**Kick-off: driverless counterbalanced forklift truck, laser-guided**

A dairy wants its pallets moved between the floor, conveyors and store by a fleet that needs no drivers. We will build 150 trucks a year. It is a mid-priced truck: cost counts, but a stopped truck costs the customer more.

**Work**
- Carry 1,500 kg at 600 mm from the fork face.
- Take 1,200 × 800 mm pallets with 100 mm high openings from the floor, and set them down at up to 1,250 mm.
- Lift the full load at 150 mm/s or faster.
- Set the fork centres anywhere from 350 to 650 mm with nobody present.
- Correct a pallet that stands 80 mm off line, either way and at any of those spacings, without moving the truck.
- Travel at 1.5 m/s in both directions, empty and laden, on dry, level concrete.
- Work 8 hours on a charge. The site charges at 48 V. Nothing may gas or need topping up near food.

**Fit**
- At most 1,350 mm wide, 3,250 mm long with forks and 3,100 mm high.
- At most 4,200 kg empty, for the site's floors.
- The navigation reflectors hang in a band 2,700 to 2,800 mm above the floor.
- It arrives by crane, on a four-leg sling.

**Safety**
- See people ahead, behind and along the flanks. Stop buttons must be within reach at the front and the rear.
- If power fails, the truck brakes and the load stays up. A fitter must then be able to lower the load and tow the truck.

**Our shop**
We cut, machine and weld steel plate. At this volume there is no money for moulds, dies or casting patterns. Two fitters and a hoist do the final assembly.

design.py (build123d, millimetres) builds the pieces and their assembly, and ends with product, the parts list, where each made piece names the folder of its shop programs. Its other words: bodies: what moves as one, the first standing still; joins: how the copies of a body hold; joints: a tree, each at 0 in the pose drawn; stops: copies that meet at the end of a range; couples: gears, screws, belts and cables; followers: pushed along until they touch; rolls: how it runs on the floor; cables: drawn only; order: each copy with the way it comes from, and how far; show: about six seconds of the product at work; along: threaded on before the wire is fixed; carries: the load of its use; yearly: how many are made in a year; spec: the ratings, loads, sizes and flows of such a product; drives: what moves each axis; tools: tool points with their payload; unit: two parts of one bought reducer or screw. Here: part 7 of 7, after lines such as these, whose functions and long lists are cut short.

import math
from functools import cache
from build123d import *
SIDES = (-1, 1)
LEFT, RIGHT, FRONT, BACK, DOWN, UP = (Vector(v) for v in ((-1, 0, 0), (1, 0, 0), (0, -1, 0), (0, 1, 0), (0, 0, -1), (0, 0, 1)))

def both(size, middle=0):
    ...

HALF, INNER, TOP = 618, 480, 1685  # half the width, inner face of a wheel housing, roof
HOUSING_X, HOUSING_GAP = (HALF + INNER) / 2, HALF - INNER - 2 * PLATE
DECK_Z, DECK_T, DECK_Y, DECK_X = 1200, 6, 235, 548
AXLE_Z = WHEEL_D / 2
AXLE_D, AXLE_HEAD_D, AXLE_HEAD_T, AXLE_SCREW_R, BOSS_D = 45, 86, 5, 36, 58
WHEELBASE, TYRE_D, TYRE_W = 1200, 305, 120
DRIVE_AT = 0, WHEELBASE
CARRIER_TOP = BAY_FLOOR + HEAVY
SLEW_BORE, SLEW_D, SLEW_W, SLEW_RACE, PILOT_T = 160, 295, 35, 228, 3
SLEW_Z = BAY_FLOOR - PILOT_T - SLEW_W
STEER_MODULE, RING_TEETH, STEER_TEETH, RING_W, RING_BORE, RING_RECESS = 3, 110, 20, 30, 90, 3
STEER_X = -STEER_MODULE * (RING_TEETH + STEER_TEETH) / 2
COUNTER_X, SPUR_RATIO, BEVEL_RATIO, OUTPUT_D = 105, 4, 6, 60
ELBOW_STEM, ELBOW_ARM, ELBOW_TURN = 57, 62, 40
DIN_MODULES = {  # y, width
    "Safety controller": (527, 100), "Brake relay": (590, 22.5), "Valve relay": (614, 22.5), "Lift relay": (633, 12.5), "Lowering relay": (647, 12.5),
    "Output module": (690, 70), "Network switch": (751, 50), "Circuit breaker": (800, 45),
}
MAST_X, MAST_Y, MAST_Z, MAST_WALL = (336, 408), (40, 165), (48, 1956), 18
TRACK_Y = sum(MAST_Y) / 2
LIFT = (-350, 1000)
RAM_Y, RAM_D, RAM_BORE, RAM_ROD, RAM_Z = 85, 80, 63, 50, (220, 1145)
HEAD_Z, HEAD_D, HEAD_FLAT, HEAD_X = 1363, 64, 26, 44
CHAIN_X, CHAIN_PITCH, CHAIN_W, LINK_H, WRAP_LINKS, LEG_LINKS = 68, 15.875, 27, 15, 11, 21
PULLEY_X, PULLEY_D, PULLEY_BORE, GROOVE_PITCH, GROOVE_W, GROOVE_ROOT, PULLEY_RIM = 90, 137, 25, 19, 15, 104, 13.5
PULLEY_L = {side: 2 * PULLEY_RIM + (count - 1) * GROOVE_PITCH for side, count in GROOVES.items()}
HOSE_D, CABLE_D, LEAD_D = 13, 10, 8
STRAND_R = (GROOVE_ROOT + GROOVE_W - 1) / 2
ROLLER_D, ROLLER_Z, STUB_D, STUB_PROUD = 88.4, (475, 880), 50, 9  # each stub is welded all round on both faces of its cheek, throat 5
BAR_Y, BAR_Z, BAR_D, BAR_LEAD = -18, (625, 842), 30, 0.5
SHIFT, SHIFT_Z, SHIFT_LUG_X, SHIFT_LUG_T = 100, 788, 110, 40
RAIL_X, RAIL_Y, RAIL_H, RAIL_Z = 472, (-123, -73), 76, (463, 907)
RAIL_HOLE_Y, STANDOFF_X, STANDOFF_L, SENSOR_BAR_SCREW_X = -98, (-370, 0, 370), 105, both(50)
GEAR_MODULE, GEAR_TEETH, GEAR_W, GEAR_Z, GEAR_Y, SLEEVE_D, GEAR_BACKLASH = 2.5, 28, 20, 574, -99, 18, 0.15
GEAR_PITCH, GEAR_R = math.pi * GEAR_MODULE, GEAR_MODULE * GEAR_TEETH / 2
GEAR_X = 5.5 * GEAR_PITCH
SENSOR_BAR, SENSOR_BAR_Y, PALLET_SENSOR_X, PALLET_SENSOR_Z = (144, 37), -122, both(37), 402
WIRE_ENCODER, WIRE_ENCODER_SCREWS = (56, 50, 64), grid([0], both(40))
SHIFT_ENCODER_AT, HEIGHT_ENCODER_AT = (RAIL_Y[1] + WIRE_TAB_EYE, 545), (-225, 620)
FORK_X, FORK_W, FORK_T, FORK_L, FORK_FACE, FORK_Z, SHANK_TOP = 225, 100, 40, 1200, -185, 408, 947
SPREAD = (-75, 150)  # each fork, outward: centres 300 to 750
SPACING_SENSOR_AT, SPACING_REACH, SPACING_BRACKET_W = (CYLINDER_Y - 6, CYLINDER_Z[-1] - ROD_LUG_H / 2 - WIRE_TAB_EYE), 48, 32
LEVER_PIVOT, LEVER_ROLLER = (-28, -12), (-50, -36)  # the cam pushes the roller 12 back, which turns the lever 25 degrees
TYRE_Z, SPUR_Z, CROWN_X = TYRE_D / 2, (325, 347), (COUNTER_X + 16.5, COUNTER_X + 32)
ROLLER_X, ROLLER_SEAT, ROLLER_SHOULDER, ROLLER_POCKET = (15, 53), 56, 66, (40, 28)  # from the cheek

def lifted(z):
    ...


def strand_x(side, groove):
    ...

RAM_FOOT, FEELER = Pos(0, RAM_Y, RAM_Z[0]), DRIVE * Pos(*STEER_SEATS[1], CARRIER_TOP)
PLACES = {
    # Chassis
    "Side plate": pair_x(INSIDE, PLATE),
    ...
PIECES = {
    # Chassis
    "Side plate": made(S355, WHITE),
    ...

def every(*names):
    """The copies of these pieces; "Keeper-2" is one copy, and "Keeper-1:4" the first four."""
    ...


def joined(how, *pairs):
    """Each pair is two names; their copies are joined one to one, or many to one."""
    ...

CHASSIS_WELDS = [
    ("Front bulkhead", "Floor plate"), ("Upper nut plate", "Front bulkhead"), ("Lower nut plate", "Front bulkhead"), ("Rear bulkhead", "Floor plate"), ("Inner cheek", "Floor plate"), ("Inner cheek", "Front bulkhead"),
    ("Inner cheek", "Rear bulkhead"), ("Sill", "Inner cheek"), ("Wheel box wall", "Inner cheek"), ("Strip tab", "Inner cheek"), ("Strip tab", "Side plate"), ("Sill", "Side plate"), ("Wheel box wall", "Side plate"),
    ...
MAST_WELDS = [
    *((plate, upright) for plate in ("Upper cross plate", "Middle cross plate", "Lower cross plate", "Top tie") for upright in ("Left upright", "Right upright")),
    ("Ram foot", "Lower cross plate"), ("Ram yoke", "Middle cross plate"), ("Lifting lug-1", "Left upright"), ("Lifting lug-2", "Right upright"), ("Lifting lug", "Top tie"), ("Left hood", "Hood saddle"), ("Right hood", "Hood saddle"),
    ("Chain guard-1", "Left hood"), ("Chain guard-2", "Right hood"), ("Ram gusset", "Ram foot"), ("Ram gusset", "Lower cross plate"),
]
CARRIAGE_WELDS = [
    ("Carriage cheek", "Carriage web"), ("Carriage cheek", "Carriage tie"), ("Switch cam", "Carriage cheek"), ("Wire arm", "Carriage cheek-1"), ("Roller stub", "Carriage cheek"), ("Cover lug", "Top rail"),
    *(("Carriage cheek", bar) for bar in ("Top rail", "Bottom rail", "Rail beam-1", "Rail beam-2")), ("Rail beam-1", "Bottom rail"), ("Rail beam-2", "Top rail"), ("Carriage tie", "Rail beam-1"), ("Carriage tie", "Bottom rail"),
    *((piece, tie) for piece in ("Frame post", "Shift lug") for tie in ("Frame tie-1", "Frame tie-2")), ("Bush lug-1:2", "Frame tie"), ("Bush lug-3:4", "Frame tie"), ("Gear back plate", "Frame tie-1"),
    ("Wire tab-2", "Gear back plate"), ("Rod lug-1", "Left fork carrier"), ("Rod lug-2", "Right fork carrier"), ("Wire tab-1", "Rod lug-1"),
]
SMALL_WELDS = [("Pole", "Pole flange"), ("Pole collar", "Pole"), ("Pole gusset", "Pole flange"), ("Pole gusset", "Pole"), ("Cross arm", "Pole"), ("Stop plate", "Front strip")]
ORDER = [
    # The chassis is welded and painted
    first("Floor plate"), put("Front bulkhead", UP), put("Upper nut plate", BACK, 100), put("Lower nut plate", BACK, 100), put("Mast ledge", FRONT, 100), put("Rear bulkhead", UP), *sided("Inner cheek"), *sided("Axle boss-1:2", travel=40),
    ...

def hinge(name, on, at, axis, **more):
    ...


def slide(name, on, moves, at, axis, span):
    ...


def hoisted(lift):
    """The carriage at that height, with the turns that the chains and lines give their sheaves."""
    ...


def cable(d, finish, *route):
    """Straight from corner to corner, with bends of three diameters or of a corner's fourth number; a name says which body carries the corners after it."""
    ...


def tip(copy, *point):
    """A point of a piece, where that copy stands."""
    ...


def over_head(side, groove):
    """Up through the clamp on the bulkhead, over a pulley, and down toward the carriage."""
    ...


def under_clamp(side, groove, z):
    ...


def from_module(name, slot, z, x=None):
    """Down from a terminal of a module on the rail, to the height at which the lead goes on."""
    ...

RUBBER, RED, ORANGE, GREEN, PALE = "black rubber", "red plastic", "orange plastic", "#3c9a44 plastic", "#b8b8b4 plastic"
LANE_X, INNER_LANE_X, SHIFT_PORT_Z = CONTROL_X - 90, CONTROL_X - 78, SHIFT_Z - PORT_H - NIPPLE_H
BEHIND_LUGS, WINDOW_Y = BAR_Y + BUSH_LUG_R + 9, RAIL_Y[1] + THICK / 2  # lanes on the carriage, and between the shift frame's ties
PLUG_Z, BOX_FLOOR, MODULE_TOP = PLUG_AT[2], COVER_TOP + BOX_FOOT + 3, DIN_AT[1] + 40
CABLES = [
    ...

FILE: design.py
    cable(LEAD_D, RUBBER, *from_module("Output module", 3, 1290), (LANE_X - 50, 560, 1290), (LANE_X - 50, 396, 1290), (205, 396, 1315), (205, MAST_Y[1] - 5, 1315), (205, DECK_Y - ELBOW_STEM, 1200), (60, DECK_Y - ELBOW_STEM, 1000), (60, DECK_Y - ELBOW_STEM, 840), (0, DECK_Y - ELBOW_STEM, 840), (strand_x(-1, 0), RAM_Y + STRAND_R, 840),
          *over_head(-1, 0), *under_clamp(-1, 0, 560), (-140, BEHIND_LUGS - 4, 560), (-295, BEHIND_LUGS, 560), (-295, BEHIND_LUGS, 703), (-270, -36, 703), "shift frame", (-150, -36, 703, 13), (-150, WINDOW_Y, 703, 13), (-230, WINDOW_Y, 682), (-380, WINDOW_Y, 682), (-380, SPACING_SENSOR_AT[0], 722), (-380, SPACING_SENSOR_AT[0], SPACING_SENSOR_AT[1] - 15)),
    cable(7, RUBBER, "carriage", (242, -85, BOX_FLOOR), (242, -85, 1015), (438, -62, 1015), (440, -40, 900), (450, -38, 790, 60), (385, -34, 660, 200), (362, SHIFT_ENCODER_AT[0], 620), tip("Shift encoder-1", 0, WIRE_ENCODER[2] / 2, 32)),
    *(cable(5, RUBBER, "carriage", (226 + 7 * k, -78, BOX_FLOOR), (226 + 7 * k, -78, 975), (292, 26 + 7 * k, 975), (292, 26 + 7 * k, 397 - 6 * k), (x, -40, 397 - 6 * k), (x, -72, 397), (x, -90, PALLET_SENSOR_Z), (x, SENSOR_BAR_Y + 16, PALLET_SENSOR_Z)) for k, x in enumerate(PALLET_SENSOR_X)),
]

product = {
    "name": "Counterbalanced laser-guided forklift",
    "yearly": 150,
    "pieces": {name: entry if "bought" in entry else {"folder": name.lower().replace(" ", "_"), **entry} for name, entry in PIECES.items()},
    "bodies": {
        "chassis": [],
        "left wheel": every("Wheel hub-1", "Front tyre-1", "Wheel bearing outer-1:2"),
        "right wheel": every("Wheel hub-2", "Front tyre-2", "Wheel bearing outer-3:4"),
        "steering": every("Slewing outer ring", "Outer ring screw", "Ring gear", "Ring gear screw", "Gearbox housing"),
        "steering pinion": every("Steering pinion", "Steering output", "Pinion washer", "Pinion screw"),
        "encoder pinion": every("Encoder pinion"),
        "traction": every("Gearbox output", "Drive wheel", "Drive tyre", "Wheel bolt"),
        "countershaft": every("Gearbox countershaft"),
        "rotor": every("Traction rotor", "Gearbox input", "Brake disc"),
        "ram": every("Ram rod", "Head shaft", "Head screw", "Sheave bearing inner", "Sheave circlip", "Pulley washer", "Pulley screw", "Hood saddle", "Left hood", "Right hood", "Chain guard", "Saddle screw", "Lift chain"),
        "left sheave": every("Chain sheave-1", "Sheave bearing outer-1", "Bore circlip-1"),
        "right sheave": every("Chain sheave-2", "Sheave bearing outer-2", "Bore circlip-2"),
        "hose pulley": every("Hose pulley"),
        "cable pulley": every("Cable pulley"),
        "carriage": every(
            "Carriage cheek", "Carriage web", "Carriage tie", "Switch cam", "Wire arm", "Roller stub", "Roller cover", "Guide bar", "Keeper", "Keeper screw", "Carriage chain anchor", "Shift barrel", "Cylinder nut-1", "Cylinder elbow-1:2",
            "Shift encoder", "Wire encoder screw-1:2", "Line clamp-2", "Cable clamp-2", "Line clamp screw-5:8", "Top rail", "Bottom rail", "Rail beam", "Wear strip", "Wear strip screw", "Shoe stop", "Cover lug",
            "Top cover", "Cover standoff", "Top cover screw", "Entry frame", "Junction box", "Junction box screw", "Sensor bar", "Sensor bar screw", "Barrel sensor", "Sensor nut-1:2",
        ),
        **{f"roller {k + 1}": [ring] for k, ring in enumerate(every("Roller ring"))},
        "shift frame": every(
            "Frame post", "Post screw", "Frame tie", "Bush lug", "Shift lug", "Gear back plate", "Wire tab-2", "Wire end-2", "Guide bush", "Rack guide", "Pinion sleeve", "Gear lid", "Gear lid screw", "Sleeve washer", "Sleeve screw",
            "Shift rod", "Shift rod screw", "Spacing barrel", "Cylinder nut-2:3", "Cylinder elbow-3:4", "Twin elbow", "Spacing bracket", "Spacing bracket screw", "Spacing encoder", "Sensor nut-3",
        ),
        "switch lever": every("Switch lever"),
        "left pinion": every("Spacing pinion-1"),
        "right pinion": every("Spacing pinion-2"),
        "left fork": every("Left fork carrier", "Rod lug-1", "Slide shoe-1", "Floating shoe-1", "Grease nipple-1", "Shoe screw-1:6", "Fork-1", "Fork screw-1:8", "Rack-1", "Rack pad-1", "Rack screw-1:2", "Spacing rod-1", "Rod screw-1", "Wire tab-1", "Wire end-1", "Carrier top screw"),
        "right fork": every("Right fork carrier", "Rod lug-2", "Slide shoe-2", "Floating shoe-2", "Grease nipple-2", "Shoe screw-7:12", "Fork-2", "Fork screw-9:16", "Rack-2", "Rack pad-2", "Rack screw-3:4", "Spacing rod-2", "Rod screw-2"),
    },
    "joins": [
        *joined("weld", *CHASSIS_WELDS, *MAST_WELDS, *CARRIAGE_WELDS, *SMALL_WELDS),  # MAG fillet welds
        *joined("glue", ("Front tyre", "Wheel hub")),  # the wheel maker casts the tread onto the blasted and primed hub
        *joined("press", ("Wheel bearing outer", "Wheel hub"), ("Sheave bearing outer", "Chain sheave"), ("Guide bush", "Bush lug"), ("Carrier dowel", "Drive plate")),
        *joined("snap", ("Sheave circlip", "Head shaft"), ("Bore circlip", "Chain sheave"), *((name, "DIN rail") for name in DIN_MODULES)),
        *joined("snap", ("Pole grommet", "Pole"), ("Bulkhead grommet", "Front bulkhead"), ("Duct grommet", "Cable duct"), ("Floor grommet", "Drive plate")),
        *joined("rests", ("Battery track", "Battery")),
    ],

    "joints": [
        hinge("left wheel", "chassis", (-HOUSING_X, 0, AXLE_Z), RIGHT),
        hinge("right wheel", "chassis", (HOUSING_X, 0, AXLE_Z), RIGHT),
        hinge("steering", "chassis", (*DRIVE_AT, SLEW_Z + SLEW_W / 2), UP, range=(-90, 90)),
        hinge("steering pinion", "chassis", (STEER_X, WHEELBASE, CARRIER_TOP), UP),
        hinge("encoder pinion", "chassis", FEELER.position, UP),
        hinge("traction", "steering", (COUNTER_X - 20, WHEELBASE, TYRE_Z), RIGHT),
        hinge("countershaft", "steering", (COUNTER_X, WHEELBASE, TYRE_D), UP),
        hinge("rotor", "chassis", (*DRIVE_AT, CARRIER_TOP), UP),
        slide("lift", "chassis", "carriage", (0, TRACK_Y, sum(ROLLER_Z) / 2), UP, LIFT),
        slide("ram", "chassis", "ram", (0, RAM_Y, RAM_Z[1]), UP, [travel / 2 for travel in LIFT]),
        hinge("left sheave", "ram", (-CHAIN_X, RAM_Y, HEAD_Z), RIGHT),
        hinge("right sheave", "ram", (CHAIN_X, RAM_Y, HEAD_Z), RIGHT),
        hinge("hose pulley", "ram", (-PULLEY_X - PULLEY_L[-1] / 2, RAM_Y, HEAD_Z), RIGHT),
        hinge("cable pulley", "ram", (PULLEY_X + PULLEY_L[1] / 2, RAM_Y, HEAD_Z), RIGHT),
        *(hinge(f"roller {k + 1}", "carriage", (at * lifted(sum(ROLLER_X) / 2)).position, RIGHT) for k, at in enumerate(PLACES["Roller ring"])),
        slide("side shift", "carriage", "shift frame", (0, BAR_Y, BAR_Z[1]), RIGHT, both(SHIFT)),  # at any height; with the forks wider than 610, the shoe stops end it sooner
        slide("fork spacing", "shift frame", "left fork", (-FORK_X, RAIL_HOLE_Y, RAIL_Z[1]), LEFT, SPREAD),
        slide("right fork", "shift frame", "right fork", (FORK_X, RAIL_HOLE_Y, RAIL_Z[1]), RIGHT, SPREAD),
        hinge("left pinion", "shift frame", (-GEAR_X, GEAR_Y - GEAR_W / 2, GEAR_Z), FRONT),
        hinge("right pinion", "shift frame", (GEAR_X, GEAR_Y - GEAR_W / 2, GEAR_Z), FRONT),
        hinge("switch lever", "chassis", tip("Switch lever-1", *LEVER_PIVOT, 3), RIGHT, range=(0, 30)),
    ],
    "followers": [{"joint": "switch lever", "between": ["Switch lever-1", "Switch cam-1"], "toward": -1}],  # it switches 20 above the lowest place
    "stops": [
        *({"joint": "lift", "at": travel, "between": [f"Roller ring-{k}", f"End stop-{k}"]} for k, travel in enumerate(LIFT, 1)),
        *({"joint": "ram", "at": travel / 2, "between": ["Ram rod-1", "Ram barrel-1"]} for travel in LIFT),
        *({"joint": "side shift", "at": side * SHIFT, "between": [f"Bush lug-{2 * k}", f"Carriage cheek-{k}"]} for k, side in enumerate(SIDES, 1)),
        *({"joint": joint, "at": travel, "between": [f"Spacing rod-{k}", f"Spacing barrel-{k}"]} for k, joint in enumerate(("fork spacing", "right fork"), 1) for travel in SPREAD),
    ],
    "couples": [
        {"follows": "steering pinion", "drive": "steering", "ratio": -RING_TEETH / STEER_TEETH, "between": ["Steering pinion-1", "Ring gear-1"]},
        {"follows": "encoder pinion", "drive": "steering", "ratio": -RING_TEETH / STEER_TEETH, "between": ["Encoder pinion-1", "Ring gear-1"]},
        {"follows": "countershaft", "drive": "traction", "ratio": BEVEL_RATIO, "between": ["Gearbox countershaft-1", "Gearbox output-1"], "unit": True},
        {"follows": "rotor", "drive": "countershaft", "ratio": -SPUR_RATIO, "between": ["Gearbox input-1", "Gearbox countershaft-1"], "unit": True},
        {"follows": "ram", "drive": "lift", "ratio": 0.5, "cable": True},  # it is the ram that lifts the carriage, by two leaf chains
        *({"follows": name, "drive": "fork spacing", "ratio": math.degrees(1 / GEAR_R), "between": [f"Spacing pinion-{k}", "Rack-1"]} for k, name in enumerate(("left pinion", "right pinion"), 1)),
        {"follows": "right fork", "drive": "right pinion", "ratio": math.radians(GEAR_R), "between": ["Rack-2", "Spacing pinion-2"]},
    ],
    "rolls": {"along": FRONT, "wheels": [["left wheel", "Front tyre-1"], ["right wheel", "Front tyre-2"], ["traction", "Drive tyre-1"]], "driven_by": "traction"},
    "drives": [
        {"joint": "traction", "by": ["Traction stator-1", "Traction rotor-1"], "rated": 340, "peak": 750, "speed": 640, "brake": True, "with": "steering"},
        {"joint": "steering", "by": ["Steering gearhead-1", "Steering output-1"], "rated": 560, "peak": 900, "speed": 60},
        # The cylinders have no brake: poppet and check valves hold them
        {"joint": "lift", "by": ["Ram barrel-1", "Ram rod-1"], "rated": 21000, "peak": 24000, "speed": 200, "brake": True},
        {"joint": "side shift", "by": ["Shift barrel-1", "Shift rod-1"], "rated": 10000, "peak": 10700, "speed": 60, "brake": True},
        {"joint": "fork spacing", "by": ["Spacing barrel-1", "Spacing rod-1"], "rated": 6000, "peak": 6400, "speed": 40, "brake": True},
    ],
    "tools": [{"on": f"Fork-{k}", "at": (x, FORK_FACE - 600, FORK_Z), "payload_kg": 750} for k, x in enumerate(both(FORK_X), 1)],
    "carries": [{"on": every("Fork"), "newtons": 14715}],
    "cables": CABLES,
    "order": ORDER,
    "show": [
        {"move": {**hoisted(-345), "fork spacing": 50}, "seconds": 1},
        {"move": {"side shift": 100}, "seconds": 0.6},
        {"move": {"traction": 300}, "seconds": 1},
        {"move": hoisted(900), "seconds": 1.5},
        {"move": {"side shift": -100}, "seconds": 0.7},
        {"move": {"side shift": 0, "fork spacing": 150}, "seconds": 0.7},
        {"move": {"fork spacing": 0, **hoisted(0), "traction": 0}, "seconds": 1.2},
        {"move": {"steering": 90}, "seconds": 0.6},
        {"move": {"steering": 0}, "seconds": 0.6},
    ],
    "spec": {
        "grams": 3300000,  # an estimate
        "size": (2 * HALF + 2 * AXLE_HEAD_T, None, None),
        "volts": 48,
        "run_hours": 8,
        "flows": [{"of": "hydraulic oil", "bar": 160, "in": tip("Hose elbow-6", ELBOW_ARM - 3, 0, ELBOW_STEM), "out": tip("Hose elbow-5", ELBOW_ARM - 3, 0, ELBOW_STEM), "bore": 5}],
    },
}
